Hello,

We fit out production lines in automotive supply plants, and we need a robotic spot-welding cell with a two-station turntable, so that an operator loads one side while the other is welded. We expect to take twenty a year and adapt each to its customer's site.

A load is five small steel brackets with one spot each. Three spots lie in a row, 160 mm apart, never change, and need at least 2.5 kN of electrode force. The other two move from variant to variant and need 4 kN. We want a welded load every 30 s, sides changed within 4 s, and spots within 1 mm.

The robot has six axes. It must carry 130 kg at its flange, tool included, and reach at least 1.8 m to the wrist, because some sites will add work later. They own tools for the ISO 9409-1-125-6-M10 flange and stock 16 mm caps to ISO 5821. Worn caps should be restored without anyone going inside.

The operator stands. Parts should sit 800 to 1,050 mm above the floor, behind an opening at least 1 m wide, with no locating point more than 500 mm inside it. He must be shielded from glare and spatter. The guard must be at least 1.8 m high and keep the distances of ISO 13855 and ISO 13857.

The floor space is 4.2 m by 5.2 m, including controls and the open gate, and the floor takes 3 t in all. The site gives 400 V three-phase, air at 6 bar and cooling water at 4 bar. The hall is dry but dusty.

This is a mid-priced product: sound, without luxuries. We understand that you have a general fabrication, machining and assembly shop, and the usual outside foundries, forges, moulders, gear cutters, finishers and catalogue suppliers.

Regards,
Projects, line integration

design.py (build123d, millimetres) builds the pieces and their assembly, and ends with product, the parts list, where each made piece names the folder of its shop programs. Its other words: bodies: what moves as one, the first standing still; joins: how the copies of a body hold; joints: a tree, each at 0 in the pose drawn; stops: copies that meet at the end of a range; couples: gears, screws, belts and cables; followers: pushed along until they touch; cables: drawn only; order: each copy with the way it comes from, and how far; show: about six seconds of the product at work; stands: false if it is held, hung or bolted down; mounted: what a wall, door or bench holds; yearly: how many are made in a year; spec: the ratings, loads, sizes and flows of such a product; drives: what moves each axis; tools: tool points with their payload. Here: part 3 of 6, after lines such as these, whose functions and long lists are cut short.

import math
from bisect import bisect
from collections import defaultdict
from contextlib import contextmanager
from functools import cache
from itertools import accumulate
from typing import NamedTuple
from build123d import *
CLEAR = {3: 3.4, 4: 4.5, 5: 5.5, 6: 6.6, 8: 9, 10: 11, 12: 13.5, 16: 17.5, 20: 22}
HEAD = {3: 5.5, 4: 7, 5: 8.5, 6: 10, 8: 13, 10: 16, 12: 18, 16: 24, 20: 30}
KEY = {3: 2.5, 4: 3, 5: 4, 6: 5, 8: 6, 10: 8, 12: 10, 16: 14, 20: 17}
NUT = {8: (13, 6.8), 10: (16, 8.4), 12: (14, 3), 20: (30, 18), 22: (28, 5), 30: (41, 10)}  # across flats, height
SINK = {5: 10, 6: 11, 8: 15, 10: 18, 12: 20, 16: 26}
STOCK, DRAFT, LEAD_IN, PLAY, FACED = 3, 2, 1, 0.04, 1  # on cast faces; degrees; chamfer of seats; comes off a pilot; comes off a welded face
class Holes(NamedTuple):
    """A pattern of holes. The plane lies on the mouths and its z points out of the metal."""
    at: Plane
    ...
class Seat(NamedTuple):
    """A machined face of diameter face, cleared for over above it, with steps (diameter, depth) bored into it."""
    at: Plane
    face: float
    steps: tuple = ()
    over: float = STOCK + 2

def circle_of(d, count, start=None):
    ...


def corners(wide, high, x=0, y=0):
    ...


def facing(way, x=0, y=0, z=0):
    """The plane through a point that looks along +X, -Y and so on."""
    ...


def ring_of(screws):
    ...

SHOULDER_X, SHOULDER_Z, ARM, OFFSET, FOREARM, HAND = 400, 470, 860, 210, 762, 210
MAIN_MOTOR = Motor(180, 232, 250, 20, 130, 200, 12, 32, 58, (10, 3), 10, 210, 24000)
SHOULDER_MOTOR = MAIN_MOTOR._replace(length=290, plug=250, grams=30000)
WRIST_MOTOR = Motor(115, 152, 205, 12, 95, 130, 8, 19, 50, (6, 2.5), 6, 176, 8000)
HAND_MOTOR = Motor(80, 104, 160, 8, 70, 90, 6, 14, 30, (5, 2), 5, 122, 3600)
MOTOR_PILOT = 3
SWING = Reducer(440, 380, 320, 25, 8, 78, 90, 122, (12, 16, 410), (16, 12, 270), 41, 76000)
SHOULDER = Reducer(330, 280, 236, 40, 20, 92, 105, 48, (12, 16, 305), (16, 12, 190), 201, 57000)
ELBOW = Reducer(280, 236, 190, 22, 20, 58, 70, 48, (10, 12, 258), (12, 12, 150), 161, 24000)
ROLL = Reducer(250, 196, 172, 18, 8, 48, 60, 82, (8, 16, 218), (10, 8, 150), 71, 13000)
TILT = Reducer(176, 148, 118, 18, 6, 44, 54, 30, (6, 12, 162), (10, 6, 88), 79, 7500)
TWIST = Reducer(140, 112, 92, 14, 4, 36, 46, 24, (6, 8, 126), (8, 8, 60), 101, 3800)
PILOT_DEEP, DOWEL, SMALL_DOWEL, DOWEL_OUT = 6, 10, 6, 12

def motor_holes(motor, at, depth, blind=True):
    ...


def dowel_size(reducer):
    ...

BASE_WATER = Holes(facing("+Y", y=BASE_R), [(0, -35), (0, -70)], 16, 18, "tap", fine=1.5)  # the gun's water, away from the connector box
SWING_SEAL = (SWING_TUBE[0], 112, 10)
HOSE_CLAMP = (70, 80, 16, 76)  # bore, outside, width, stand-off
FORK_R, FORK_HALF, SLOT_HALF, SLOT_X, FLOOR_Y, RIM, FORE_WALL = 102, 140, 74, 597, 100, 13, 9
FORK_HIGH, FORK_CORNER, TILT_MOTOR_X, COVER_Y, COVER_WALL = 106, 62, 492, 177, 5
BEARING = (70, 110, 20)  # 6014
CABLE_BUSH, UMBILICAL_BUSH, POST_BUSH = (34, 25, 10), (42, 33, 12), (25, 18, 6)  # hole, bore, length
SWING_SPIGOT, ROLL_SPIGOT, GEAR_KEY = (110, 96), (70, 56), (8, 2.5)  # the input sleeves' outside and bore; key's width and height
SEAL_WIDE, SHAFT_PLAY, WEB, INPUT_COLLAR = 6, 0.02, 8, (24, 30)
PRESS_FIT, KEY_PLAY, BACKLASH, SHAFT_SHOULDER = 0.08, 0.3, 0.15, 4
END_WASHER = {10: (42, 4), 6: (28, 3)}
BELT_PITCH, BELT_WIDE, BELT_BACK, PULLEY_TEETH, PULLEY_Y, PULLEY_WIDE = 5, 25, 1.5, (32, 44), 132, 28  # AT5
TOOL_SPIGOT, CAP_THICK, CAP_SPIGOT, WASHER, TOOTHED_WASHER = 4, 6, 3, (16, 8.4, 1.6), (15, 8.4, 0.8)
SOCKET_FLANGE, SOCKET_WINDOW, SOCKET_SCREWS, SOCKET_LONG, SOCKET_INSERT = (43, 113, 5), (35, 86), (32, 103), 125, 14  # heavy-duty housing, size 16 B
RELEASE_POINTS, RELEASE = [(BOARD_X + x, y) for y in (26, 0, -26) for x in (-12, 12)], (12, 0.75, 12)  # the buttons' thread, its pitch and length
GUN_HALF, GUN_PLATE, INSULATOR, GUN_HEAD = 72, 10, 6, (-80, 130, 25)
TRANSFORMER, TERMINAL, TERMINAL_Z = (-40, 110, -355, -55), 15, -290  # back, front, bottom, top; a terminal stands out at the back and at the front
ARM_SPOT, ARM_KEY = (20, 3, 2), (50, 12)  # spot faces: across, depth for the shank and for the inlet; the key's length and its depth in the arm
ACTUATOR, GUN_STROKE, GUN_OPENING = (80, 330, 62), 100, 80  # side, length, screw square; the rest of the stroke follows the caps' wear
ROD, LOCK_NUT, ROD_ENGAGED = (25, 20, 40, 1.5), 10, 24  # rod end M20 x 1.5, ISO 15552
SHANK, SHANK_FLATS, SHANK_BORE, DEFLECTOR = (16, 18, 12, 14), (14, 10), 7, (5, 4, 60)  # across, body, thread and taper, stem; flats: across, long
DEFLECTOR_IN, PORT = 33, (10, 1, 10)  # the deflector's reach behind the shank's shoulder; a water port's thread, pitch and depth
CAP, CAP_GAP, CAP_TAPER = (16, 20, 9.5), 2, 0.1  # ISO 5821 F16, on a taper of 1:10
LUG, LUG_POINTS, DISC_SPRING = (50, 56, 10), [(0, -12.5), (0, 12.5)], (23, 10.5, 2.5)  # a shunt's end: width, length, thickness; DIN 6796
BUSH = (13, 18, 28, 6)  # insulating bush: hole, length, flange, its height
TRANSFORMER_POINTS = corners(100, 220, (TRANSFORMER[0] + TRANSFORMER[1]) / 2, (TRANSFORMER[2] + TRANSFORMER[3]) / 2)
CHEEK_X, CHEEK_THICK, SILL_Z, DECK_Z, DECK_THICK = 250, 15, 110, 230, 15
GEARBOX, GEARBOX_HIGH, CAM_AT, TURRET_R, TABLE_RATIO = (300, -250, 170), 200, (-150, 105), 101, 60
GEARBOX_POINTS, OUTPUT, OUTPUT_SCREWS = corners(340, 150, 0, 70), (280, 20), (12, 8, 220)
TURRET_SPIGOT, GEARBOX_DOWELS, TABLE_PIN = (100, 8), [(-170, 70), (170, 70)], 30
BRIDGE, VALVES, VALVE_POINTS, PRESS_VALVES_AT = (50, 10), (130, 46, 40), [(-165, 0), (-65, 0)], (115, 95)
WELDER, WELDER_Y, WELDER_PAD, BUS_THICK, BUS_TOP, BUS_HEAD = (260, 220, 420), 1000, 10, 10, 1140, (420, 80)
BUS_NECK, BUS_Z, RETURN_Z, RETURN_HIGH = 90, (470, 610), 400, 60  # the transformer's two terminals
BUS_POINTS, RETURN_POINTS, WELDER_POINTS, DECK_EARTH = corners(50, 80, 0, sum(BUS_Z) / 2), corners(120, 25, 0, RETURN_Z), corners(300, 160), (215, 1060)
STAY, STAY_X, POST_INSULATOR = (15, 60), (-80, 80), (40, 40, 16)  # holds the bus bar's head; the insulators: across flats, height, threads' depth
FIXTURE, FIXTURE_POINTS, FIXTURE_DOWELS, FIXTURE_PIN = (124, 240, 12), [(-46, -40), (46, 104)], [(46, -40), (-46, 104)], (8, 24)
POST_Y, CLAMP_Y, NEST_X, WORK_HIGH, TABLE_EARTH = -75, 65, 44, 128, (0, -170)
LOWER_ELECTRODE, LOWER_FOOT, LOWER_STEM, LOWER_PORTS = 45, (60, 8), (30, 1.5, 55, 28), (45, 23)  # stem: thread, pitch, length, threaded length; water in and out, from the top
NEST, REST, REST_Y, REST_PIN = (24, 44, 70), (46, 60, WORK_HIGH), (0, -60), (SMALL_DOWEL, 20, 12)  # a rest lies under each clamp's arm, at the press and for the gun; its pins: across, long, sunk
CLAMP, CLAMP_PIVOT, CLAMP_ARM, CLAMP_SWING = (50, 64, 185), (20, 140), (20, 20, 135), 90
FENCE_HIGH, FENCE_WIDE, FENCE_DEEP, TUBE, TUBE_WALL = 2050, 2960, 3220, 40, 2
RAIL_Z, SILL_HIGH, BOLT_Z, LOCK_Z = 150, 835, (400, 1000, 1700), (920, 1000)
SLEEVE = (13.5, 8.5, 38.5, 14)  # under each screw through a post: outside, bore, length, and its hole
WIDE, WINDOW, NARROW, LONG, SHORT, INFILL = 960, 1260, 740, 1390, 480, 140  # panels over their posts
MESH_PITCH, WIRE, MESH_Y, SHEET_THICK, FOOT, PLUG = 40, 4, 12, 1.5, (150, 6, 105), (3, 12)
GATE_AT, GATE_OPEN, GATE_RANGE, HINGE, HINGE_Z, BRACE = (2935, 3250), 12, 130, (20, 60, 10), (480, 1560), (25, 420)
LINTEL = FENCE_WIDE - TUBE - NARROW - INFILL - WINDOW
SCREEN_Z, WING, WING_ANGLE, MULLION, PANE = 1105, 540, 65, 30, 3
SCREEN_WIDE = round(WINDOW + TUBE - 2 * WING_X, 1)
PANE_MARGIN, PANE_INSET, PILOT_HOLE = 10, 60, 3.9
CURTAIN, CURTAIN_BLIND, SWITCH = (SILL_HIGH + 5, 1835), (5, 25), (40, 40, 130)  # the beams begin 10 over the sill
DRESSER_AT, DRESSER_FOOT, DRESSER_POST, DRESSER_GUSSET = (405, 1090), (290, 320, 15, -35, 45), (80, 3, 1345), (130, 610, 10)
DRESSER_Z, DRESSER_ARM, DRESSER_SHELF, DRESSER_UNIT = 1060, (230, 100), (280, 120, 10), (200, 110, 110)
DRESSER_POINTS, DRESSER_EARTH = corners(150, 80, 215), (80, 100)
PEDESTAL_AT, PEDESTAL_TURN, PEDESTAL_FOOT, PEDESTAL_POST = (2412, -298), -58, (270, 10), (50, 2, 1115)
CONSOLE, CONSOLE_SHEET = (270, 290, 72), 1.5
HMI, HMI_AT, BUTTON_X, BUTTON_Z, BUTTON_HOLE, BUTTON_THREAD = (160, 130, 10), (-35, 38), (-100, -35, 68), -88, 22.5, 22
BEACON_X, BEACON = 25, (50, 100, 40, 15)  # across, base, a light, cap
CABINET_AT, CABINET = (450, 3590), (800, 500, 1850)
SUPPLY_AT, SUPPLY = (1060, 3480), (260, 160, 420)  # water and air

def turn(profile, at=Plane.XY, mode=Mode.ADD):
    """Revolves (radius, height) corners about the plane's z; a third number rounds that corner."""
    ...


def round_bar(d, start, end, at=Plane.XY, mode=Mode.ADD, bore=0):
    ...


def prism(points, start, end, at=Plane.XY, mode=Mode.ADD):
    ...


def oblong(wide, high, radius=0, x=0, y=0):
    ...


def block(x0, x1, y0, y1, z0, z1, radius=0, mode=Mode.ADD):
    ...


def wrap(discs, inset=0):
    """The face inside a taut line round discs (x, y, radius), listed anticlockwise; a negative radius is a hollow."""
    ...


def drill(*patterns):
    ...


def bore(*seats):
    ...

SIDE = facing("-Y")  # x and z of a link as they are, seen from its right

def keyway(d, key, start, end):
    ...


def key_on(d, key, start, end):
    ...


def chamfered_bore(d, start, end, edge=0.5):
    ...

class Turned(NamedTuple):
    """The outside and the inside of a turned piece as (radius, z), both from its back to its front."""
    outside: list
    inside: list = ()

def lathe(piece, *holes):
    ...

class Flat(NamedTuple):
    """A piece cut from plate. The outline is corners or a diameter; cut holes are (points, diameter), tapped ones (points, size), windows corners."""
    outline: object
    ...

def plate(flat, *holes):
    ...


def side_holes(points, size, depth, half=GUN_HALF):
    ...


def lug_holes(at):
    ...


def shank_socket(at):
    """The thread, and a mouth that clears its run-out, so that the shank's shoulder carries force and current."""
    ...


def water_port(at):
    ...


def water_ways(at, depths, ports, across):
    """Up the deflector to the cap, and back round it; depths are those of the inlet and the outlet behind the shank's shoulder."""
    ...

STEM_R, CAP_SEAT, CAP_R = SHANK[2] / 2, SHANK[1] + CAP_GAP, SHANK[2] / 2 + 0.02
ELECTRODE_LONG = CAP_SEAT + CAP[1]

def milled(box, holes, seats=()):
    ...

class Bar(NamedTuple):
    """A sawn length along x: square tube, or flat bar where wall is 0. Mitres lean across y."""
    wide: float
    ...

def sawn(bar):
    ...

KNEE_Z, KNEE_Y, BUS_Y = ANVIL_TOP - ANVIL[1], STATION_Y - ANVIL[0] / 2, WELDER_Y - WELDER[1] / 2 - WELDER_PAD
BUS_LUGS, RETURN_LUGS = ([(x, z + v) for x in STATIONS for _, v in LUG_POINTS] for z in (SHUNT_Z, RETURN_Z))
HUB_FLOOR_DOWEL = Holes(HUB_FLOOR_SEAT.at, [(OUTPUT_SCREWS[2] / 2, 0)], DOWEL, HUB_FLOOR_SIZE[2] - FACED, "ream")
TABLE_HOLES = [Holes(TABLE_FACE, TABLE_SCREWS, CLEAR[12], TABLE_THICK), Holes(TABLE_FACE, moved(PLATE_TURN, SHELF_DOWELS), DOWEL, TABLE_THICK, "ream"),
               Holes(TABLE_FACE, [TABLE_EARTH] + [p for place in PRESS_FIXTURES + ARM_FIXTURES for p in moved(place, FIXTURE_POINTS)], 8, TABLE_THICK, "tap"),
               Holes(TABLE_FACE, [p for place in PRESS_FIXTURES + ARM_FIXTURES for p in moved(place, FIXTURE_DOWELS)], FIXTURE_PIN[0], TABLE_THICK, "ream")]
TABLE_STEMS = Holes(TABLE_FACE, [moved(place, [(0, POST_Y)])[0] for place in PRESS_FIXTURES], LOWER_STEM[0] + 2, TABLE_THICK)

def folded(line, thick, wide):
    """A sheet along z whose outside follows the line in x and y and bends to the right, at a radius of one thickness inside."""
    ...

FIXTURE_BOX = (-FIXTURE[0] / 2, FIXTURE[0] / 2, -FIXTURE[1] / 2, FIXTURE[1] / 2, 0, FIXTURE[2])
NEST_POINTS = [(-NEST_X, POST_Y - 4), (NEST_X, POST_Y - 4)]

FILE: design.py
NEST_THREADS = Holes(facing("-Z"), [(0, -12), (0, 12)], 6, 14, "tap", True)
REST_THREADS, CLAMP_THREADS = NEST_THREADS._replace(points=[(-15, -20), (15, -20)]), NEST_THREADS._replace(points=[(0, -18), (0, 18)])
REST_DOWELS = Holes(facing("-Z"), [(-15, -5), (15, -5)], REST_PIN[0], REST_PIN[2], "ream", True)
REST_PINS = Holes(facing("+Z", z=REST[2]), [(-17, 0), (17, 0)], REST_PIN[0], REST_PIN[2], "ream", True)  # locate the work, either side of the clamp's arm
UNDER_SINK = 6.5


def under(*feet):
    """The counterbored holes for blocks that are given as (threads, x, y)."""
    return Holes(facing("-Z"), [(x + u, v - y) for threads, x, y in feet for u, v in threads.points], CLEAR[6], FIXTURE[2], sink=(SINK[6], UNDER_SINK))


FIXTURE_HOLES = Holes(facing("+Z", z=FIXTURE[2]), FIXTURE_POINTS, CLEAR[8], FIXTURE[2])
BLOCK_SCREWS, REST_SCREWS = under(*((NEST_THREADS, *p) for p in NEST_POINTS), (CLAMP_THREADS, 0, CLAMP_Y)), [under((REST_THREADS, 0, y)) for y in REST_Y]
FIXTURE_REAMED = [Holes(facing("-Z"), [(x, -y) for x, y in FIXTURE_DOWELS], FIXTURE_PIN[0], FIXTURE[2], "ream"),
                  Holes(facing("-Z"), [(u, v - y) for y in REST_Y for u, v in REST_DOWELS.points], REST_PIN[0], FIXTURE[2], "ream")]
STEM_SEAT = Seat(facing("-Z", y=POST_Y), 0, ((LOWER_STEM[0] + 0.1, FIXTURE[2] + 0.5),))
NEST_BOX = (-NEST[0] / 2, NEST[0] / 2, -NEST[1] / 2, NEST[1] / 2, 0, NEST[2])
REST_BOX = (-REST[0] / 2, REST[0] / 2, -REST[1] / 2, REST[1] / 2, 0, REST[2])
LOWER_HIGH, LOWER_R, LOWER_STEM_R = WORK_HIGH - ELECTRODE_LONG, LOWER_ELECTRODE / 2, LOWER_STEM[0] / 2
LOWER_SHAPE = Turned([(LOWER_STEM_R - 1, -LOWER_STEM[2]), (LOWER_STEM_R, 1 - LOWER_STEM[2]), (LOWER_STEM_R, 0), (LOWER_FOOT[0] / 2, 0), (LOWER_FOOT[0] / 2, LOWER_FOOT[1]),
                      (LOWER_R, 2 * LOWER_FOOT[1]), (LOWER_R, LOWER_HIGH - 4), (LOWER_R - 4, LOWER_HIGH)])
LOWER_TOP = facing("+Z", z=LOWER_HIGH)
LOWER_SPOTS = [Seat(facing("+Y", 0, LOWER_R - 2.5, LOWER_HIGH - z), ARM_SPOT[0]) for z in LOWER_PORTS]
LOWER_WATER = [water_port(spot.at) for spot in LOWER_SPOTS]
LOWER_HOLES = [*shank_socket(LOWER_TOP), *LOWER_WATER, *water_ways(LOWER_TOP, LOWER_PORTS, LOWER_WATER, LOWER_R - 2.5)[::-1]]


@cache
def make_fixture_base():
    return milled(FIXTURE_BOX, [FIXTURE_HOLES, BLOCK_SCREWS, *REST_SCREWS, *FIXTURE_REAMED], [STEM_SEAT])


@cache
def make_nest():
    return milled(NEST_BOX, [NEST_THREADS])


@cache
def make_rest():
    return milled(REST_BOX, [REST_THREADS, REST_DOWELS, REST_PINS])


@cache
def make_lower_electrode():
    """A water-cooled post for the same shank and cap as the heads have."""
    with BuildPart() as post:
        add(lathe(LOWER_SHAPE, *LOWER_HOLES))
        bore(*LOWER_SPOTS)
    return post.part


# ================================================================ guard
def guard_tube(long, heights=(), mitres=(0, 0), pilots=()):
    """Sleeves go in from +y, and stand on the far wall."""
    holes = [Holes(facing(way, y=side * TUBE / 2), [(z - FOOT[1], 0) for z in heights], d, 4) for way, side, d in (("+Y", 1, SLEEVE[3]), ("-Y", -1, CLEAR[8]))] * bool(heights)
    holes += [Holes(facing("+Y", y=TUBE / 2), [(x, 0) for x in pilots], PILOT_HOLE, 4)] * bool(pilots)
    return Bar(TUBE, TUBE, TUBE_WALL, long, mitres, tuple(holes))


POST_BAR, LOW_POST_BAR = guard_tube(FENCE_HIGH - FOOT[1], sorted({*BOLT_Z, *LOCK_Z})), guard_tube(SILL_HIGH - FOOT[1], BOLT_Z[:1])
STILE_BAR, LINTEL_BAR, INFILL_BAR = guard_tube(FENCE_HIGH - RAIL_Z, [z - RAIL_Z + FOOT[1] for z in LOCK_Z]), guard_tube(LINTEL), guard_tube(INFILL)
RAIL_BARS = {wide: guard_tube(wide - 2 * TUBE) for wide in (WIDE, WINDOW, NARROW, LONG, SHORT)}
BRACE_BAR = Bar(BRACE[0], BRACE[0], TUBE_WALL, BRACE[1], (-45, 45))
MULLION_BAR = Bar(MULLION, MULLION, TUBE_WALL, FENCE_HIGH - SCREEN_Z - 2 * TUBE)
WING_BAR = guard_tube(WING, (), (WING_ANGLE - 90, WING_ANGLE / 2), (PANE_INSET, WING - PANE_INSET))
SCREEN_BAR = guard_tube(SCREEN_WIDE, (), (-WING_ANGLE / 2, WING_ANGLE / 2), (PANE_INSET, SCREEN_WIDE - PANE_INSET))
FENCE_FOOT = Flat([(-TUBE / 2, TUBE / 2), (-TUBE / 2, -TUBE / 2), (TUBE / 2, -TUBE / 2, 4), (TUBE / 2, TUBE / 2 - FOOT[0], 6), (1.5 * TUBE, TUBE / 2 - FOOT[0], 6), (1.5 * TUBE, TUBE / 2, 6)], FOOT[1], (([(TUBE, -FOOT[2])], CLEAR[10]),))
FENCE_TAB = Flat([(-TUBE / 2, TUBE / 2), (-TUBE / 2, -TUBE / 2), (1.5 * TUBE, -TUBE / 2, 6), (1.5 * TUBE, TUBE / 2, 6)], FOOT[1], (([(TUBE + 2, 0)], CLEAR[10]),))
PANE_HIGH = FENCE_HIGH - SCREEN_Z - 2 * PANE_MARGIN
FRONT_SHEETS = {wide: Flat(oblong(wide - 2 * TUBE, high - RAIL_Z - 2 * TUBE), SHEET_THICK) for wide, high in ((WIDE, FENCE_HIGH), (NARROW, FENCE_HIGH), (WINDOW, SILL_HIGH))}
WING_PANE, MIDDLE_PANE = (Flat(oblong(long - 2 * gap, PANE_HIGH), PANE, ((corners(long - 2 * PANE_INSET, FENCE_HIGH - SCREEN_Z - TUBE), 6),)) for long, gap in ((WING, 4), (SCREEN_WIDE, -6)))


@cache
def make_fence_post():
    return sawn(POST_BAR)


@cache
def make_low_post():
    return sawn(LOW_POST_BAR)


@cache
def make_rail(wide):
    return sawn(RAIL_BARS[wide])


@cache
def make_infill_rail():
    return sawn(INFILL_BAR)


@cache
def make_lintel():
    return sawn(LINTEL_BAR)


@cache
def make_gate_stile():
    return sawn(STILE_BAR)


@cache
def make_gate_brace():
    return sawn(BRACE_BAR)


@cache
def make_fence_foot():
    return plate(FENCE_FOOT)


@cache
def make_fence_tab():
    return plate(FENCE_TAB)


@cache
def make_wing_rail():
    return sawn(WING_BAR)


@cache
def make_screen_rail():
    return sawn(SCREEN_BAR)


@cache
def make_mullion():
    return sawn(MULLION_BAR)


@cache
def make_wing_pane():
    return plate(WING_PANE)


@cache
def make_front_sheet(wide):
    return plate(FRONT_SHEETS[wide])


@cache
def make_middle_pane():
    return plate(MIDDLE_PANE)


# ================================================================ tip dresser's stand and operator pedestal
DRESSER_ANCHORS = corners(DRESSER_FOOT[0] - 50, DRESSER_FOOT[1] - 50, *DRESSER_FOOT[3:])
DRESSER_BASE = Flat(oblong(*DRESSER_FOOT[:2], 8, *DRESSER_FOOT[3:]), DRESSER_FOOT[2], ((DRESSER_ANCHORS, 12), ([(0, 0)], 20)), (([DRESSER_EARTH], 8),))
DRESSER_BAR = Bar(DRESSER_POST[0], DRESSER_POST[0], *DRESSER_POST[1:])
GUSSET = Flat([(0, 0), (DRESSER_GUSSET[0], 0), (DRESSER_GUSSET[0], 20), (15, DRESSER_GUSSET[1]), (0, DRESSER_GUSSET[1])], DRESSER_GUSSET[2])
DRESSER_WEB = Flat([(0, 0), (DRESSER_ARM[0], 0), (DRESSER_ARM[0], 20), (DRESSER_ARM[0] - 70, DRESSER_ARM[1]), (0, DRESSER_ARM[1])], DRESSER_GUSSET[2])
DRESSER_TRAY = Flat(oblong(*DRESSER_SHELF[:2], 4, DRESSER_POST[0] / 2 + DRESSER_SHELF[0] / 2), DRESSER_SHELF[2], ((DRESSER_POINTS, CLEAR[8]),))
PEDESTAL_BASE = Flat(oblong(PEDESTAL_FOOT[0], PEDESTAL_FOOT[0], 25), PEDESTAL_FOOT[1], (([(0, 0)], 40), (corners(PEDESTAL_FOOT[0] - 60, PEDESTAL_FOOT[0] - 60), 12)))  # anchor holes
POST_OUTLET = 60
PEDESTAL_BAR = Bar(PEDESTAL_POST[0], PEDESTAL_POST[0], *PEDESTAL_POST[1:], holes=(Holes(facing("+Z", POST_OUTLET, 0, PEDESTAL_POST[0] / 2), [(0, 0)], POST_BUSH[0], 4),))
HMI_WINDOW, HMI_POINTS = oblong(HMI[0] - 30, HMI[1] - 30, 1, *HMI_AT), corners(HMI[0] - 14, HMI[1] - 14, *HMI_AT)
CORNER_GAP, LID_LIP, LID_SCREW_Z = 2 * CONSOLE_SHEET + 1, 20, (-100, 100)
LID_WIDE, LID_HIGH = CONSOLE[0] - 2 * CONSOLE_SHEET - 0.1, CONSOLE[1] - 2 * CONSOLE_SHEET - 1
LID_SCREW_DEEP, LID_HOLES, POST_HOLE = CONSOLE[2] - 12, (5.3, 3.7), CABLE_BUSH[0]


@cache
def make_dresser_base():
    return plate(DRESSER_BASE)


@cache
def make_dresser_post():
    return sawn(DRESSER_BAR)


@cache
def make_dresser_gusset():
    return plate(GUSSET)


@cache
def make_dresser_web():
    return plate(DRESSER_WEB)


@cache
def make_dresser_shelf():
    return plate(DRESSER_TRAY)


@cache
def make_pedestal_base():
    return plate(PEDESTAL_BASE)


@cache
def make_pedestal_post():
    return sawn(PEDESTAL_BAR)


def channel(wide, deep, long, at):
    """A sheet folded to a U, with its back on the plane and its legs along the plane's z."""
    with BuildPart() as fold:
        folded([(wide / 2, deep), (wide / 2, 0), (-wide / 2, 0), (-wide / 2, deep)], CONSOLE_SHEET, long)
    add(at.location * Rot(90, 0, 0) * Pos(0, 0, -long / 2) * fold.part)


@cache
def make_console():
    """A tray with its face on z = 0 and its four sides along +z."""
    wide, high, deep = CONSOLE
    with BuildPart() as tray:
        channel(wide, deep, high - 2 * CORNER_GAP, Plane.XY)
        channel(high, deep, wide - 2 * CORNER_GAP, Plane.XY.rotated((0, 0, 90)))
        prism([(-x, y, r) for x, y, r in HMI_WINDOW], -1, 3, mode=Mode.SUBTRACT)
        drill(Holes(facing("+Z", z=3), [(-x, y) for x, y in HMI_POINTS], CLEAR[4], 4))
        drill(Holes(facing("+Z", z=3), [(-x, BUTTON_Z) for x in BUTTON_X], BUTTON_HOLE, 4), Holes(facing("+Y", -BEACON_X, high / 2, deep / 2), [(0, 0)], BUTTON_HOLE, 3), Holes(facing("-Y", 0, -high / 2, deep / 2), [(0, 0)], POST_HOLE, 3),
              *(Holes(facing(way, side * wide / 2, 0, LID_SCREW_DEEP), [(y, 0) for y in LID_SCREW_Z], LID_HOLES[0], 3) for way, side in (("+X", 1), ("-X", -1))))
    return tray.part


@cache
def make_console_lid():
    with BuildPart() as lid:
        channel(LID_WIDE, LID_LIP, LID_HIGH, Plane.XY)
        drill(*(Holes(facing(way, side * LID_WIDE / 2, 0, CONSOLE[2] - LID_SCREW_DEEP), [(y, 0) for y in LID_SCREW_Z], LID_HOLES[1], 3) for way, side in (("+X", 1), ("-X", -1))))
    return lid.part


# ================================================================ bought: fasteners
def hexagon(flats, start, end, mode=Mode.ADD):
    with BuildSketch(Plane.XY.offset(start)) as section:
        RegularPolygon(flats / 2, 6, major_radius=False)
    extrude(section.sketch, end - start, mode=mode)


@cache
def make_screw(size, length):
    r, head, tip = size / 2, HEAD[size] / 2, min(0.6, 0.12 * size)
    with BuildPart() as screw:
        turn([(0, -length), (r - tip, -length), (r, tip - length), (r, 0), (head, 0), (head, 0.9 * size), (head - 0.09 * size, size), (0, size)])
        hexagon(KEY[size], 0.45 * size, size, Mode.SUBTRACT)
    return screw.part


@cache
def make_tapping_screw(length):
    with BuildPart() as screw:
        turn([(0, -length), (0.5, -length), (2.4, 3.8 - length), (2.4, 0), (4.55, 0), (4.55, 2.3), (3, 4), (0, 4)])
        for wide, long in ((0.5, 2.2), (2.2, 0.5)):
            block(-wide, wide, -long, long, 1.8, 4, mode=Mode.SUBTRACT)
    return screw.part


@cache
def make_set_screw(size, length):
    with BuildPart() as screw:
        turn([(0, -length), (size / 2 - 0.6, -length), (size / 2, 0.6 - length), (size / 2, 0), (0, 0)])
        hexagon(size / 2, -0.4 * length, 0, Mode.SUBTRACT)
    return screw.part


@cache
def make_nut(size, thin=0):
    flats, high = NUT[size][0], thin or NUT[size][1]
    with BuildPart() as nut:
        hexagon(flats, 0, high)
        turn([(size / 2, 0), (flats / 2, 0), (0.6 * flats, 0.08 * flats), (0.6 * flats, high - 0.08 * flats), (flats / 2, high), (size / 2, high)], mode=Mode.INTERSECT)
    return nut.part


@cache
def make_ring(outside, bore_d, high):
    with BuildPart() as ring:
        round_bar(outside, 0, high, bore=bore_d)
    return ring.part


@cache
def make_dowel(d=DOWEL, long=28):
    return lathe(Turned([(0.4 * d, 0), (d / 2, 0.1 * d), (d / 2, long - 0.1 * d), (0.4 * d, long)]))


# ================================================================ bought: servo motors, with the flange's face on z = 0 and the shaft along +z
def motor_lengths(motor):
    """Where the stator and the brake end, and the radii of the rotor, the shaft's collar and its tail."""
    return round(0.55 * motor.length), round(0.7 * motor.length), round(0.27 * motor.side), motor.shaft / 2 + 4, round(motor.shaft / 3)


def motor_outline(motor, inset=0):
    half, notch = motor.side / 2 - inset, motor.circle / math.sqrt(8) - HEAD[motor.screw] / 2 - 3
    quarter = [(complex(half, notch), 3), (complex(notch, notch), 5), (complex(notch, half), 3)]
    return [((p * 1j ** k).real, (p * 1j ** k).imag, r) for k in range(4) for p, r in quarter]


def shaft_thread(motor, at):
    return Holes(at, [(0, 0)], motor.draw, round(2.5 * motor.draw), "tap", True)

@cache
def make_stator(motor):
    end, _, core, collar, _ = motor_lengths(motor)
    with BuildPart() as stator:
        prism(oblong(motor.side, motor.side), -motor.flange, 0)
        round_bar(motor.corner, -motor.flange, 0, mode=Mode.INTERSECT)
        prism(motor_outline(motor), -end, -motor.flange)
        turn([(0, 0), (motor.pilot / 2 - PLAY / 2, 0), (motor.pilot / 2 - PLAY / 2, MOTOR_PILOT - 0.5), (motor.pilot / 2 - 0.5, MOTOR_PILOT), (0, MOTOR_PILOT)])
        round_bar(2 * core + 1, 6 - end, -motor.flange, mode=Mode.SUBTRACT)
        round_bar(2 * collar + 0.06, -end, MOTOR_PILOT, mode=Mode.SUBTRACT)
        drill(Holes(facing("+Z"), circle_of(motor.circle, 4), CLEAR[motor.screw], motor.flange))
    return stator.part


@cache
def make_rotor(motor):
    end, back, core, collar, tail = motor_lengths(motor)
    r, front, rear = (motor.shaft - SHAFT_PLAY) / 2, -motor.flange - 0.1, 6.1 - end
    with BuildPart() as rotor:
        turn([(0, -back - 12), (tail, -back - 12), (tail, 1 - end), (collar, 1 - end), (collar, rear), (core, rear), (core, front), (collar, front), (collar, SHAFT_SHOULDER), (r, SHAFT_SHOULDER),
              (r, motor.reach - 0.5), (r - 0.5, motor.reach), (0, motor.reach)])
        key_on(motor.shaft, motor.key, SHAFT_SHOULDER + 4, motor.reach - 4)
        drill(shaft_thread(motor, facing("+Z", z=motor.reach)))
    return rotor.part


@cache
def make_brake(motor):
    end, back, _, _, tail = motor_lengths(motor)
    with BuildPart() as brake:
        prism(motor_outline(motor, 2), -back, -end)
        round_bar(2 * tail + 0.5, -back, -end, mode=Mode.SUBTRACT)
    return brake.part


@cache
def make_encoder(motor):
    _, back, _, _, tail = motor_lengths(motor)
    return lathe(Turned([(round(0.2 * motor.side), -back - 24), (round(0.2 * motor.side), -back)], [(0, -back - 13), (tail + 0.25, -back - 13), (tail + 0.25, -back)]))


@cache
def make_motor_cap(motor):
    """With one socket for power, brake and encoder, which looks along +x."""
    back, r = motor_lengths(motor)[1], round(0.35 * motor.side)
    with BuildPart() as cap:
        turn([(0, -motor.length), (r, -motor.length, r / 5), (r, -back), (0, -back)])
        round_bar(round(0.16 * motor.side), 0, motor.side / 2 - 1, facing("+X", z=-motor.plug))
        turn([(0, 4 - motor.length), (r - 4, 4 - motor.length, r / 6), (r - 4, -back), (0, -back)], mode=Mode.SUBTRACT)
    return cap.part


# ================================================================ bought: cycloidal reducers
def reducer_races(reducer):
    """The main bearings' outside and width, and where the front one begins."""
    wide = round((reducer.high + reducer.back) / 6)
    return round(reducer.carrier + 0.6 * (reducer.ring - reducer.carrier)), wide, reducer.high - SEAL_WIDE - wide


def ring_holes(reducer):
    size = reducer.ring_screws[0]
    return Holes(facing("+Z", z=reducer.thick), ring_of(reducer.ring_screws), size if reducer is ROLL else CLEAR[size], reducer.thick, "tap" if reducer is ROLL else "drill")


def carrier_holes(reducer):
    """The roll's and the pitch's carriers are screwed through from behind; the others are tapped."""
    size, points = reducer.carrier_screws[0], ring_of(reducer.carrier_screws)
    if reducer in (ROLL, TILT):
        return Holes(facing("-Z", z=-reducer.back), points, CLEAR[size], reducer.length + reducer.back, sink=(SINK[size] - 1, reducer.length + reducer.back - 45))
    return Holes(facing("+Z", z=reducer.length), points, size, 2 * size, "tap", True)


@cache
def make_reducer_ring(reducer):
    race, wide, front = reducer_races(reducer)
    r, back, pins = (reducer.ring - PLAY) / 2, -reducer.back, (reducer.carrier + race) / 4 + 1
    outside = [(r - 0.5, back), (r, back + 0.5), (r, 0), (reducer.flange / 2, 0), (reducer.flange / 2, reducer.thick), (r, reducer.thick), (r, reducer.high - 0.5), (r - 0.5, reducer.high)]
    with BuildPart() as ring:
        add(lathe(Turned(outside, [(race / 2, back), (race / 2, back + wide), (pins, back + wide), (pins, front), (race / 2, front), (race / 2, reducer.high)]), ring_holes(reducer)))
        if reducer is ROLL:  # the ring is the output here; its back plate carries the input's end, and lets the carrier's screws pass
            turn([(reducer.bore / 2, back - 2.5), (race / 2 + 1, back - 2.5), (race / 2 + 1, back), (race / 2 - 1, back), (race / 2 - 1, back - 0.3), (reducer.bore / 2, back - 0.3)])
            drill(Holes(facing("+Z", z=back), ring_of(reducer.carrier_screws), SINK[reducer.carrier_screws[0]], 3))
    return ring.part


def fixed_dowel(d, at):
    r = (d - SHAFT_PLAY) / 2
    turn([(0, 0), (r, 0), (r, DOWEL_OUT - 1), (r - 1, DOWEL_OUT), (0, DOWEL_OUT)], at)


@cache
def make_carrier(reducer):
    race, wide, front = reducer_races(reducer)
    r, back, discs = (reducer.carrier - PLAY) / 2, -reducer.back, (reducer.carrier + race) / 4
    with BuildPart() as carrier:
        turn([(reducer.bore / 2, back), (r, back), (r, back + wide + 0.05), (discs, back + wide + 0.05), (discs, front - 0.05), (r, front - 0.05), (r, reducer.length - 0.5), (r - 0.5, reducer.length), (reducer.bore / 2, reducer.length)])
        round_bar(reducer.bore + 5, INPUT_COLLAR[0] - 0.05, INPUT_COLLAR[1] + 0.05, mode=Mode.SUBTRACT)
        drill(carrier_holes(reducer))
        fixed_dowel(dowel_size(reducer), facing("+Z", reducer.carrier_screws[2] / 2, 0, reducer.length))
    return carrier.part


def make_main_bearing(reducer):
    race, wide, _ = reducer_races(reducer)
    return make_ring(race, reducer.carrier, wide)


def make_reducer_seal(reducer):
    return make_lip_seal((reducer.carrier, reducer_races(reducer)[0], SEAL_WIDE))


def motor_socket(motor, face, end):
    """The keyed bore for a motor whose flange lies at face, and behind a web the room for the draw bolt."""
    tip = face + motor.reach + 1
    chamfered_bore(motor.shaft, face + SHAFT_SHOULDER, tip)
    keyway(motor.shaft, motor.key, face + SHAFT_SHOULDER, tip)
    drill(Holes(facing("+Z", z=end), [(0, 0)], CLEAR[motor.draw], end - tip, sink=(SINK[motor.draw], end - tip - WEB)))


@cache
def make_input_sleeve(reducer, motor, face):
    with BuildPart() as sleeve:
        round_bar(reducer.bore - 0.1, face + SHAFT_SHOULDER, reducer.length - 12)
        round_bar(reducer.bore + 4, *INPUT_COLLAR)
        motor_socket(motor, face, reducer.length - 12)
    return sleeve.part


@cache
def make_hollow_input(reducer, spigot, far, shoulder, end):
    way, r = math.copysign(1, end - shoulder), (spigot[0] + PRESS_FIT) / 2
    with BuildPart() as sleeve:
        turn([(spigot[1] / 2, far), (reducer.bore / 2 - 0.05, far), (reducer.bore / 2 - 0.05, shoulder), (r, shoulder), (r, end - way), (r - 1, end), (spigot[1] / 2, end)])
        round_bar(reducer.bore + 4, *INPUT_COLLAR, bore=spigot[1])
        key_on(spigot[0], GEAR_KEY, *sorted((shoulder + 3 * way, end - 3 * way)))
    return sleeve.part


TILT_Y = FLOOR_Y + TILT.thick
TILT_SHOULDER, TILT_TIP = TILT_Y - PULLEY_Y + 1, TILT_Y - PULLEY_Y - PULLEY_WIDE + 1
TILT_THREAD = shaft_thread(WRIST_MOTOR, facing("-Z", z=TILT_TIP))


@cache
def make_pitch_input():
    with BuildPart() as shaft:
        round_bar(TILT.bore - 0.1, TILT_SHOULDER, TILT.length - 12)
        round_bar(TILT.bore + 4, *INPUT_COLLAR)
        round_bar(WRIST_MOTOR.shaft - SHAFT_PLAY, TILT_TIP, TILT_SHOULDER)
        key_on(WRIST_MOTOR.shaft, WRIST_MOTOR.key, TILT_TIP + 3, TILT_SHOULDER - 3)
        drill(TILT_THREAD)
    return shaft.part


PULLEY_R = [round(teeth * BELT_PITCH / math.tau - 0.6, 1) for teeth in PULLEY_TEETH]
PULLEY_HUB = (PULLEY_Y - FLOOR_Y - SHAFT_SHOULDER, 1)


@cache
def make_pulley(which):
    """Only the motor's has flanges, so that the belt slides on to the reducer's."""
    r, start = PULLEY_R[which], PULLEY_HUB[which]
    with BuildPart() as pulley:
        with BuildSketch(Plane.XY.offset(start)):
            Circle(r)
            with PolarLocations(r, PULLEY_TEETH[which]):
                Rectangle(2.4, 2.7, mode=Mode.SUBTRACT)
        extrude(amount=PULLEY_WIDE)
        for z in (start, start + PULLEY_WIDE - 1) * (which == 0):
            round_bar(2 * r + 6, z, z + 1)
        round_bar(28, 0, start)
        chamfered_bore(WRIST_MOTOR.shaft, 0, start + PULLEY_WIDE)
        keyway(WRIST_MOTOR.shaft, WRIST_MOTOR.key, 0, start + PULLEY_WIDE)
    return pulley.part


@cache
def make_belt():
    """Its back only; the teeth are left out."""
    pulleys = [(TILT_MOTOR_X, 0, PULLEY_R[0]), (FOREARM, 0, PULLEY_R[1])]
    with BuildPart() as belt:
        extrude(wrap(pulleys, -BELT_BACK), BELT_WIDE, dir=(0, 0, 1))
        extrude(wrap(pulleys), BELT_WIDE, dir=(0, 0, 1), mode=Mode.SUBTRACT)
    return belt.part


@cache
def make_bearing_ring(outer):
    """The inner ring is drawn with its balls, which run in the outer ring's groove."""
    inside, outside, wide = BEARING[0] / 2, BEARING[1] / 2, BEARING[2]
    race = inside + 14
    groove = lambda gap: [(race + gap, 0), (race + gap, 6 - gap), (race + 2 + gap, 8 - gap), (race + 2 + gap, wide - 8 + gap), (race + gap, wide - 6 + gap), (race + gap, wide)]
    return lathe(Turned([(outside - 1, 0), (outside, 1), (outside, wide - 1), (outside - 1, wide)], groove(0.05)) if outer else Turned(groove(0), [(inside + 1, 0), (inside, 1), (inside, wide - 1), (inside + 1, wide)]))


@cache
def make_lip_seal(size=SWING_SEAL):
    inside, outside, wide = size[0] / 2 - 0.3, size[1] / 2 + 0.02, size[2]
    with BuildPart() as seal:
        turn([(outside - 2, 0), (outside, 0), (outside, wide), (inside + 1.5, wide), (inside, 2), (inside + 1.5, 1), (inside + 2.5, wide - 2), (outside - 2, wide - 2)])
    return seal.part


@cache
def make_hose_clamp():
    """A ring along x on a swivel post, whose stud is M12."""
    bore_d, outside, wide, high = HOSE_CLAMP
    with BuildPart() as clamp:
        round_bar(12, -12, 0)
        hexagon(19, 0, 10)
        round_bar(wide - 2, 10, high - bore_d / 2 - 2)
        round_bar(outside, -wide / 2, wide / 2, facing("+X", z=high), bore=bore_d)
    return clamp.part


@cache
def make_cable_bush(size=CABLE_BUSH):
    hole, bore_d, long = size
    return lathe(Turned([(hole / 2 - 1, -long), (hole / 2 + 0.4, 2 - long), (hole / 2 + 0.4, 0), (hole / 2 + 3, 0), (hole / 2 + 3, 3)], [(bore_d / 2, -long), (bore_d / 2, 1), (bore_d / 2 + 2, 3)]))


@cache
def make_earth_terminal():
    with BuildPart() as terminal:
        extrude(wrap([(0, 0, 8), (22, 0, 4)]), WASHER[2], dir=(0, 0, 1))
        round_bar(8, 14, 28, facing("+X", z=4))
        round_bar(WASHER[1], 0, WASHER[2], mode=Mode.SUBTRACT)
    return terminal.part


SOCKET_HOLES = Holes(facing("+Z", z=SOCKET_FLANGE[2]), corners(*SOCKET_SCREWS), CLEAR[4], SOCKET_FLANGE[2])
BULKHEAD = (30, 24)  # its length inside and outside


@cache
def make_socket():
    """With its plug in; the locking lever is left out."""
    with BuildPart() as socket:
        prism(oblong(SOCKET_WINDOW[0] - 1, SOCKET_WINDOW[1] - 1, 2), -SOCKET_INSERT, 0)
        prism(oblong(*SOCKET_FLANGE[:2], 4), 0, SOCKET_FLANGE[2])
        prism(oblong(SOCKET_FLANGE[0] - 2, 90, 5), SOCKET_FLANGE[2], 29)
        prism(oblong(SOCKET_FLANGE[0], 93, 6), 29, SOCKET_LONG - 22)
        round_bar(40, SOCKET_LONG - 22, SOCKET_LONG)
        drill(SOCKET_HOLES)
    return socket.part


@cache
def make_release_button():
    with BuildPart() as button:
        block(-3, 3, -0.3, 0.3, -19, -14)
        round_bar(10, -14, -RELEASE[2])
        round_bar(RELEASE[0], -RELEASE[2], 0)
        round_bar(17, 0, 5)
        round_bar(10, 5, 6)
    return button.part


@cache
def make_bulkhead():
    with BuildPart() as union:
        round_bar(BASE_WATER.d, -BASE_WATER.depth, 0)
        round_bar(13, -BULKHEAD[0], BULKHEAD[1])
        hexagon(19, 0, 7)
        round_bar(6, -BULKHEAD[0], BULKHEAD[1], mode=Mode.SUBTRACT)
    return union.part


# ================================================================ bought: welding gear
GUN_TERMINALS = [lug_holes(facing(way, x, 0, TERMINAL_Z)) for way, x in (("-X", TRANSFORMER[0] - TERMINAL), ("+X", TRANSFORMER[1] + TERMINAL))]
TRANSFORMER_SIDES = side_holes(TRANSFORMER_POINTS, 10, 20)


@cache
def make_gun_transformer():
    back, front, bottom, top = TRANSFORMER
    with BuildPart() as transformer:
        block(back, front, -GUN_HALF, GUN_HALF, bottom, top, 6)
        block(back - TERMINAL, front + TERMINAL, -LUG[0] / 2, LUG[0] / 2, TERMINAL_Z - LUG[1] / 2, TERMINAL_Z + LUG[1] / 2)
        block(back - 60, back, -50, 50, top - 110, top - 10, 6)
        drill(*TRANSFORMER_SIDES, *GUN_TERMINALS)
    return transformer.part


PISTON, END_WALL = 20, 25
ACTUATOR_THREADS = Holes(facing("-Z"), corners(ACTUATOR[2], ACTUATOR[2]), 8, 20, "tap", True)


def cylinder_threads(size):
    return Holes(facing("+Z", z=size[1]), corners(size[2], size[2]), 10, 20, "tap", True)


@cache
def make_barrel(size, stroke, gun):
    """The rod leaves downward at z = 0."""
    side, long, _ = size
    with BuildPart() as barrel:
        prism(oblong(side - 6, side - 6, 14), 0, long)
        for z in (0, long - 32):
            prism(oblong(side, side, 6), z, z + 32)
        round_bar(*((39.9, -10) if gun else (45, -30)), 0)
        round_bar(side - 15, END_WALL, END_WALL + stroke + PISTON, mode=Mode.SUBTRACT)
        round_bar(ROD[0] + 0.06, -30, END_WALL, mode=Mode.SUBTRACT)
        drill(ACTUATOR_THREADS if gun else cylinder_threads(size))
    return barrel.part


@cache
def make_rod(size, stroke, out):
    top, piston = END_WALL + stroke, (size[0] - 15.06) / 2
    return lathe(Turned([(ROD[1] / 2, -out - ROD[2]), (ROD[1] / 2, -out), (ROD[0] / 2, -out), (ROD[0] / 2, top), (piston, top), (piston, top + PISTON)]))


@cache
def make_electrode_cap():
    with BuildPart() as cap:
        turn([(SHANK[2] / 2, 0), (CAP[0] / 2, 0), (CAP[0] / 2, CAP[1], 5), (0, CAP[1]), (0, CAP[2] + 1), (SHANK[2] / 2 - (CAP[2] + 1) * CAP_TAPER / 2, CAP[2] + 1)])
    return cap.part


@cache
def make_shunt_end():
    """The pressed end of a laminated shunt, whose leaves run on along -y."""
    return plate(Flat(oblong(*LUG[:2], 3), LUG[2], ((LUG_POINTS, CLEAR[10]),)))


POST_THREADS = [Holes(at, [(0, 0)], 10, POST_INSULATOR[2], "tap") for at in (facing("-Z"), facing("+Z", z=POST_INSULATOR[1]))]


@cache
def make_post_insulator():
    with BuildPart() as post:
        round_bar(POST_INSULATOR[0] - 8, 0, POST_INSULATOR[1])
        hexagon(POST_INSULATOR[0], 12, POST_INSULATOR[1] - 12)
        drill(*POST_THREADS)
    return post.part


@cache
def make_insulating_bush():
    hole, long, flange, high = BUSH
    return lathe(Turned([(hole / 2 - 0.1, -long), (hole / 2 - 0.1, 0), (flange / 2, 0), (flange / 2, high)], [(5.15, -long), (5.15, high)]))


SPOUT = (22, 12)  # an elbow's reach and height


@cache
def make_water_elbow():
    with BuildPart() as elbow:
        round_bar(PORT[0], -8, 0)
        hexagon(14, 0, 4)
        round_bar(13, 4, SPOUT[1] + 7)
        round_bar(12, 0, SPOUT[0], facing("+X", z=SPOUT[1]))
        round_bar(6, -8, SPOUT[1] + 3.5, mode=Mode.SUBTRACT)
        round_bar(5, 0, SPOUT[0], facing("+X", z=SPOUT[1]), Mode.SUBTRACT)
    return elbow.part


WELDER_THREADS = Holes(facing("-Y", y=BUS_Y - WELDER_Y, z=-DECK_Z), BUS_POINTS + RETURN_POINTS, 10, 20, "tap", True)
MIDDLE_LUG = WELDER_THREADS._replace(points=[(x, z) for x, z in RETURN_LUGS if x == 0])
WELDER_FEET = Holes(facing("+Z", z=10), WELDER_POINTS, CLEAR[10], 10)


@cache
def make_welder():
    wide, deep, high = WELDER
    with BuildPart() as welder:
        prism(oblong(wide + 80, deep, 8), 0, 10)
        prism(oblong(wide, deep, 10), 10, high)
        prism(oblong(BUS_NECK, BUS_Z[1] - BUS_Z[0], 0, 0, sum(BUS_Z) / 2), -WELDER_PAD, 0, WELDER_THREADS.at)
        prism(oblong(RETURN_POINTS[0][0] * 2 + 40, RETURN_HIGH, 0, 0, RETURN_Z), -WELDER_PAD, 0, WELDER_THREADS.at)
        drill(WELDER_THREADS, MIDDLE_LUG, WELDER_FEET)
    return welder.part


DRESSER_THREADS = Holes(facing("+Z"), DRESSER_POINTS, 8, 18, "tap", True)
CUTTER_AT = (DRESSER_POINTS[0][0] + 80, 0, -DRESSER_UNIT[2] / 2)


@cache
def make_tip_dresser():
    long, wide, high = DRESSER_UNIT
    middle, (x, _, z) = (DRESSER_POINTS[0][0] + DRESSER_POINTS[1][0]) / 2, CUTTER_AT
    with BuildPart() as dresser:
        block(middle - long / 2, middle + long / 2, -wide / 2, wide / 2, -high, 0, 10)
        block(middle, x + 30, -30, 30, z - 10, z + 10, 29)
        for way in (1, -1):
            turn([(0, 2 * way), (4, 2 * way), (11, 10 * way), (0, 10 * way)], facing("+Z", *CUTTER_AT), Mode.SUBTRACT)
        drill(DRESSER_THREADS)
    return dresser.part


# ================================================================ bought: turntable
CAM_AXIS = facing("+X", -GEARBOX[0] / 2, *CAM_AT)
CAM_R, CAM_NECK = -CAM_AT[0] - TURRET_R - 1, 30
GEARBOX_FEET = Holes(facing("+Z", z=20), GEARBOX_POINTS, CLEAR[12], 20)
GEARBOX_MOTOR = motor_holes(MAIN_MOTOR, facing("-X", -GEARBOX[0] / 2, *CAM_AT), 24)
OUTPUT_THREADS = Holes(facing("+Z", z=GEARBOX_HIGH + OUTPUT[1]), ring_of(OUTPUT_SCREWS), 12, OUTPUT[1] - 1, "tap")


@cache
def make_gearbox():
    wide, front, back = GEARBOX
    with BuildPart() as case:
        block(-wide / 2, wide / 2, front, back, 0, GEARBOX_HIGH, 8)
        block(-wide / 2 - 40, wide / 2 + 40, GEARBOX_POINTS[2][1] - 22, back, 0, 20, 8)
        round_bar(2 * TURRET_R + 2, 30, GEARBOX_HIGH - 30, mode=Mode.SUBTRACT)
        round_bar(150.06, 0, GEARBOX_HIGH, mode=Mode.SUBTRACT)
        round_bar(2 * CAM_R + 4, 70, wide - 70, CAM_AXIS, Mode.SUBTRACT)
        round_bar(2 * CAM_NECK + 0.06, 0, wide, CAM_AXIS, Mode.SUBTRACT)
        round_bar(MAIN_MOTOR.pilot, 0, MOTOR_PILOT + 1, CAM_AXIS, Mode.SUBTRACT)
        drill(GEARBOX_FEET, GEARBOX_MOTOR, Holes(GEARBOX_FEET.at, GEARBOX_DOWELS, DOWEL, GEARBOX_FEET.depth))
    return case.part


@cache
def make_turret():
    top = GEARBOX_HIGH + OUTPUT[1]
    outside = [(75, 2), (75, 30.05), (TURRET_R, 30.05), (TURRET_R, GEARBOX_HIGH - 30.05), (75, GEARBOX_HIGH - 30.05), (75, GEARBOX_HIGH + 1), (OUTPUT[0] / 2, GEARBOX_HIGH + 1), (OUTPUT[0] / 2, top)]
    r, end = (TURRET_SPIGOT[0] - PLAY) / 2, top + TURRET_SPIGOT[1]
    with BuildPart() as turret:
        add(lathe(Turned([*outside, (r, top), (r, end - 1), (r - 1, end)], [(40, 2), (40, end)]), OUTPUT_THREADS))
        fixed_dowel(DOWEL, facing("+Z", *HUB_FLOOR_DOWEL.points[0], top))
    return turret.part


@cache
def make_roller_cam():
    with BuildPart() as cam:
        round_bar(2 * CAM_NECK, SHAFT_SHOULDER, GEARBOX[0] - 2)
        round_bar(2 * CAM_R, 70.05, GEARBOX[0] - 70.05)
        motor_socket(MAIN_MOTOR, 0, GEARBOX[0] - 2)
    return cam.part


@cache
def make_levelling_foot():
    return lathe(Turned([(50, 0), (50, 8), (20, 26), (14, 26), (14, 40), (10, 40), (10, SILL_Z + 15)]), Holes(facing("+Z", z=26), [(0, 36)], CLEAR[10], 26, sink=(20, 18)))


CLAMP_AXIS = facing("+X", 0, *CLAMP_PIVOT)


@cache
def make_clamp_body():
    wide, deep, high = CLAMP
    with BuildPart() as body:
        prism(oblong(wide, deep, 6), 0, 18)
        prism(oblong(wide - 6, deep - 10, 12), 18, 95)
        prism([(-deep / 2, 95), (deep / 2 + 6, 95), (deep / 2 + 6, high, 14), (-8, high, 14), (-deep / 2, high - 50)], -wide / 2, wide / 2, facing("+X"))
        block(-CLAMP_ARM[0] / 2 - 0.1, CLAMP_ARM[0] / 2 + 0.1, -deep, deep, CLAMP_PIVOT[1] - 18, high, mode=Mode.SUBTRACT)
        round_bar(16.06, -wide, wide, CLAMP_AXIS, Mode.SUBTRACT)
        drill(CLAMP_THREADS)
    return body.part


@cache
def make_clamp_arm():
    """Shut, it reaches along -y from its pivot."""
    wide, high, long = CLAMP_ARM
    with BuildPart() as arm:
        block(-wide / 2, wide / 2, -long, 0, -high / 2, high / 2)
        round_bar(30, -wide / 2, wide / 2, facing("+X"))
        round_bar(16, -CLAMP[0] / 2 - 3, CLAMP[0] / 2 + 3, facing("+X"))
    return arm.part


VALVE_HOLES = Holes(facing("+Z", z=VALVES[2]), VALVE_POINTS, CLEAR[6], VALVES[2])
VALVE_X = (VALVE_POINTS[0][0] + VALVE_POINTS[1][0]) / 2


@cache
def make_valve_island():
    with BuildPart() as island:
        prism(oblong(*VALVES[:2], 4, VALVE_X), 0, VALVES[2])
        for k in range(-2, 3):
            prism(oblong(1.5, VALVES[1], 0, VALVE_X + 16 * k), VALVES[2] - 12, VALVES[2], mode=Mode.SUBTRACT)
        drill(VALVE_HOLES)
    return island.part


# ================================================================ bought: guard and controls
@cache
def make_mesh(wide, high):
    """Two layers of wire inside an edging, in x and z."""
    places = lambda span: [MESH_PITCH * (k - (round(span / MESH_PITCH) - 2) / 2) for k in range(round(span / MESH_PITCH) - 1)]
    with BuildPart() as mesh:
        prism(oblong(wide, high), -WIRE - 0.2, WIRE + 0.2, SIDE)
        prism(oblong(wide - 2 * WIRE, high - 2 * WIRE), -WIRE - 0.2, WIRE + 0.2, SIDE, Mode.SUBTRACT)
        with Locations(*[(x, WIRE / 2 + 0.05, 0) for x in places(wide)]):
            Cylinder(WIRE / 2, high - WIRE)
        with Locations(*[(0, -WIRE / 2 - 0.05, z) for z in places(high)]):
            Cylinder(WIRE / 2, wide - WIRE, rotation=(0, 90, 0))
    return mesh.part


@cache
def make_plug(tube, wall):
    with BuildPart() as plug:
        prism(oblong(tube, tube, 2 * wall), 0, PLUG[0])
        prism(oblong(tube - 2 * wall + 0.06, tube - 2 * wall + 0.06, wall + 0.03), -PLUG[1], 0)
        prism(oblong(tube - 2 * wall - 4, tube - 2 * wall - 4, wall), -PLUG[1], 0, mode=Mode.SUBTRACT)
    return plug.part


@cache
def make_hinge_half(upper):
    """A barrel with a nose toward -y, where it is welded."""
    across, long, pin = HINGE
    with BuildPart() as half:
        round_bar(across - 4, 0, long)
        block(-3, 3, -across / 2, 0, 0, long)
        if upper:
            round_bar(pin, 0, long - 10, mode=Mode.SUBTRACT)
        else:
            round_bar(pin - 0.1, long, 2 * long - 20)
    return half.part


LOCK_MIDDLE = sum(LOCK_Z) / 2
LOCK_THREADS = Holes(facing("-X"), [(0, z - LOCK_MIDDLE) for z in LOCK_Z], 8, 14, "tap", True)
CURTAIN_THREADS = Holes(facing("-X"), [(0, -z) for z in BOLT_Z[1:]], 8, 14, "tap", True)


@cache
def make_gate_switch():
    with BuildPart() as switch:
        block(0, SWITCH[0], -SWITCH[1] / 2, SWITCH[1] / 2, -SWITCH[2] / 2, SWITCH[2] / 2, 3)
        drill(LOCK_THREADS)
    return switch.part


@cache
def make_gate_handle():
    with BuildPart() as handle:
        block(0, SWITCH[0], -SWITCH[1] / 2, SWITCH[1] / 2, -SWITCH[2] / 2, SWITCH[2] / 2, 3)
        prism([(0, -60), (-75, -60, 16), (-75, 60, 16), (0, 60), (0, 46), (-60, 46, 6), (-60, -46, 6), (0, -46)], 12, 30, facing("+X"))
        drill(LOCK_THREADS)
    return handle.part


@cache
def make_curtain():
    with BuildPart() as curtain:
        block(0, TUBE, -TUBE / 2, TUBE / 2, *CURTAIN, 4)
        drill(CURTAIN_THREADS)
    return curtain.part


@cache
def make_curtain_window():
    with BuildPart() as window:
        block(TUBE, TUBE + 3, -15, 15, CURTAIN[0] + CURTAIN_BLIND[0], CURTAIN[1] - CURTAIN_BLIND[1])
    return window.part


HMI_THREADS = Holes(facing("-Z"), [(x, -y) for x, y in HMI_POINTS], 4, 7.5, "tap")


@cache
def make_touch_panel():
    with BuildPart() as panel:
        prism(oblong(*HMI[:2], 4, *HMI_AT), 0, HMI[2])
        prism(oblong(HMI[0] - 31, HMI[1] - 31, 3, *HMI_AT), -38, 0)
        prism(oblong(HMI[0] - 40, HMI[1] - 40, 1, *HMI_AT), HMI[2] - 2, HMI[2], mode=Mode.SUBTRACT)
        drill(HMI_THREADS)
    return panel.part


@cache
def make_touch_screen():
    with BuildPart() as screen:
        prism(oblong(HMI[0] - 40, HMI[1] - 40, 1, *HMI_AT), HMI[2] - 2, HMI[2] - 1)
    return screen.part


STEM = [(BUTTON_THREAD / 2, -36), (BUTTON_THREAD / 2, 0)]


@cache
def make_button_body():
    """With the holder for its legend."""
    with BuildPart() as body:
        add(lathe(Turned([*STEM, (15, 0), (15, 1.5), (14, 10)])))
        prism(oblong(36, 52, 2, 0, 8), 0, 1.5)
    return body.part


@cache
def make_button_cap():
    return lathe(Turned([(11.5, 10), (11.5, 17), (10, 19)]))


@cache
def make_selector_knob():
    with BuildPart() as knob:
        round_bar(23, 10, 14)
        block(-4, 4, -14, 14, 14, 28, 3)
    return knob.part


@cache
def make_stop_body():
    return lathe(Turned([*STEM, (22, 0), (22, 3), (14, 5), (14, 14)]))


@cache
def make_stop_head():
    return lathe(Turned([(9, 14), (9, 22), (15, 24), (15, 30), (9, 34)]))


@cache
def make_beacon_base():
    return lathe(Turned([(BUTTON_THREAD / 2, -14), (BUTTON_THREAD / 2, 0), (BEACON[0] / 2, 0), (BEACON[0] / 2, BEACON[1])]))


@cache
def make_beacon_light():
    return lathe(Turned([(BEACON[0] / 2, 0), (BEACON[0] / 2, BEACON[2] - 2), (BEACON[0] / 2 - 1, BEACON[2])], [(12, 0), (12, BEACON[2])]))


@cache
def make_beacon_cap():
    return lathe(Turned([(BEACON[0] / 2, 0), (BEACON[0] / 2, BEACON[3] - 4), (BEACON[0] / 2 - 6, BEACON[3])]))


@cache
def make_cabinet():
    """The door looks away from the fence."""
    wide, deep, high = CABINET
    with BuildPart() as cabinet:
        prism(oblong(wide - 10, deep - 40, 4), 0, 100)
        prism(oblong(wide, deep, 6), 100, high)
        prism(oblong(wide - 30, high - 130, 6, 0, high / 2 + 50), -deep / 2 - 18, -deep / 2, SIDE)
        prism(oblong(28, 150, 6, 50 - wide / 2, 1050), -deep / 2 - 40, -deep / 2 - 18, SIDE)
    return cabinet.part


@cache
def make_supply_unit():
    wide, deep, high = SUPPLY
    with BuildPart() as unit:
        prism(oblong(wide, deep, 6), 0, 60)
        prism(oblong(wide, 20, 4, 0, deep / 2 - 10), 60, high)
        with Locations(*[(x, deep / 2 - 50, 60) for x in (-80, 0, 80)]):
            Cylinder(30, high - 160, align=(Align.CENTER, Align.CENTER, Align.MIN))
    return unit.part


# ================================================================ where each copy stands, and the order in which it is put there
PLACES, BODIES, JOINS, MOUNTED, ORDERS = defaultdict(list), defaultdict(list, cell=[]), [], [], [[]]
WORLD, UP, DOWN = Location(), [0, 0, 1], [0, 0, -1]


def point(frame, *at):
    return [round(v, 3) for v in (frame * Pos(*at)).position]


def toward(frame, way="+Z"):
    """A frame's axis, or any direction in it, as the cell sees it."""
    along = facing(way).z_dir if isinstance(way, str) else Vector(way).normalized()
    return [round(v, 6) + 0 for v in (frame * Pos(along)).position - frame.position]


def on(frame, plane, turned=0):
    return frame * plane.location * Rot(0, 0, turned)


def place(name, body, at):
    PLACES[name].append(at)
    BODIES[body].append(f"{name}-{len(PLACES[name])}")
    return BODIES[body][-1]


def put(copies, way=None, travel=0, aside=None):
    """aside: the move before the last, where the last doesn't start in the open."""
    route = {"path": [[round(v * travel, 3) for v in way], aside]} if aside else {"from": way, "travel": travel} if way and ORDERS[-1] else {}
    ORDERS[-1].append({"put": list(copies), **route})
    return copies


def fit(name, body, at, way=None, travel=0, **joins):
    """Puts one copy in its place; joins are weld=[copies], press=[copies]."""
    copy = put([place(name, body, at)], way, travel)[0]
    JOINS.extend([copy, other, kind] for kind, others in joins.items() for other in others)
    return copy


def bolt(body, frame, holes, size, length, grip=0, kind="Screw M", aside=None):
    """A screw in each hole of a pattern, its head grip above the mouth."""
    at = on(frame, holes.at.offset(grip - (holes.sink[1] if holes.sink else 0)))
    return put([place(f"{kind}{size:g}x{length:g}", body, at * Pos(x, y)) for x, y in holes.points], toward(at), length + 2, aside)


def spots(plane, points=((0, 0),)):
    return Holes(plane, points, 0, 0)


def along(frame, way, far):
    return [round(v * far, 3) for v in toward(frame, way)]


@contextmanager
def built_aside(name, way, travel):
    ORDERS.append([])
    yield
    steps = ORDERS.pop()
    ORDERS[0].append({"group": name, "steps": steps})
    put([f"@{name}"], way, travel)


MOTORS = {"Main": MAIN_MOTOR, "Shoulder": SHOULDER_MOTOR, "Wrist": WRIST_MOTOR, "Hand": HAND_MOTOR}
REDUCERS = {"Swing": SWING, "Shoulder": SHOULDER, "Elbow": ELBOW, "Roll": ROLL, "Pitch": TILT, "Twist": TWIST}
SERVOS, PLUGS = {}, {}


def fit_motor(size, axis, link, at, shaft=None):
    """shaft: the frame of the rotor, where its key doesn't lie toward the socket."""
    motor = MOTORS[size]
    parts = [place(f"{size} motor {part}", link, at) for part in ("stator", "brake", "encoder", "cap")] + [place(f"{size} motor rotor", f"{axis} rotor", shaft or at)]
    SERVOS[axis], PLUGS[axis] = (link, at, parts[0], parts[-1]), (link, at, (motor.side / 2 - 1, 0, -motor.plug), "-X")
    put(parts, toward(at, "-Z"), motor.reach + 5)


def motor_screws(size, link, at, length):
    motor = MOTORS[size]
    bolt(link, at, spots(facing("-Z", z=-motor.flange), circle_of(motor.circle, 4)), motor.screw, length)


def fit_reducer(name, ring, carrier, shaft, way="+Z"):
    """Ring, carrier and input shaft are each (body, frame)."""
    reducer, (link, at) = REDUCERS[name], ring
    parts = [place(f"{name} reducer ring", link, at), place(f"{name} reducer carrier", *carrier), place(f"{name} reducer input", *shaft)]
    parts += [place(f"{name} main bearing", link, at * Pos(0, 0, z)) for z in (-reducer.back, reducer_races(reducer)[2])] + [place(f"{name} reducer seal", link, at * Pos(0, 0, reducer.high - SEAL_WIDE))]
    put(parts, toward(at, way), reducer.length + 80)


def fit_wheel(name, body, at, long, motor, screw):
    """A keyed wheel against a shaft's shoulder, with its end washer and draw bolt."""
    fit(name, body, at, toward(at), long + 5)
    fit(f"End washer M{motor.draw}", body, at * Pos(0, 0, long), toward(at), 10)
    bolt(body, at, spots(facing("+Z", z=long + END_WASHER[motor.draw][1])), motor.draw, screw)


def draw_bolt(axis, motor, at, length):
    bolt(f"{axis} rotor", at, spots(facing("+Z", z=motor.reach + 1 + WEB)), motor.draw, length)


def fit_dowels(body, frame, holes, long, sunk, into):
    at = on(frame, holes.at.offset(-sunk))
    pins = put([place(f"Pin {holes.d}x{long}", body, at * Pos(x, y)) for x, y in holes.points], toward(at), long + 2)
    JOINS.extend([pin, into, "press"] for pin in pins)


def fit_electrode(body, at, holder):
    """The deflector, a shank screwed in with sealant, and the cap on its taper; z of at points to the work."""
    fit("Deflector", body, at * Pos(0, 0, -DEFLECTOR_IN), toward(at), DEFLECTOR_IN + 2, press=[holder])
    shank = fit("Electrode shank", body, at, toward(at), 45)
    return fit("Electrode cap", body, at * Pos(0, 0, CAP_SEAT), toward(at), 20, press=[shank])


def fit_elbow(body, at):
    """Gives the station at which the hose begins."""
    fit("Water elbow", body, at, toward(at), 10)
    return body, at, (SPOUT[0], 0, SPOUT[1])


def bolt_sprung(body, frame, holes, length, grip=0):
    """Conical washers keep a joint of copper tight as it warms and settles."""
    at = on(frame, holes.at.offset(grip))
    put([place("Conical washer", body, at * Pos(x, y)) for x, y in holes.points], toward(at), 5)
    bolt(body, frame, holes, 10, length, grip + DISC_SPRING[2])
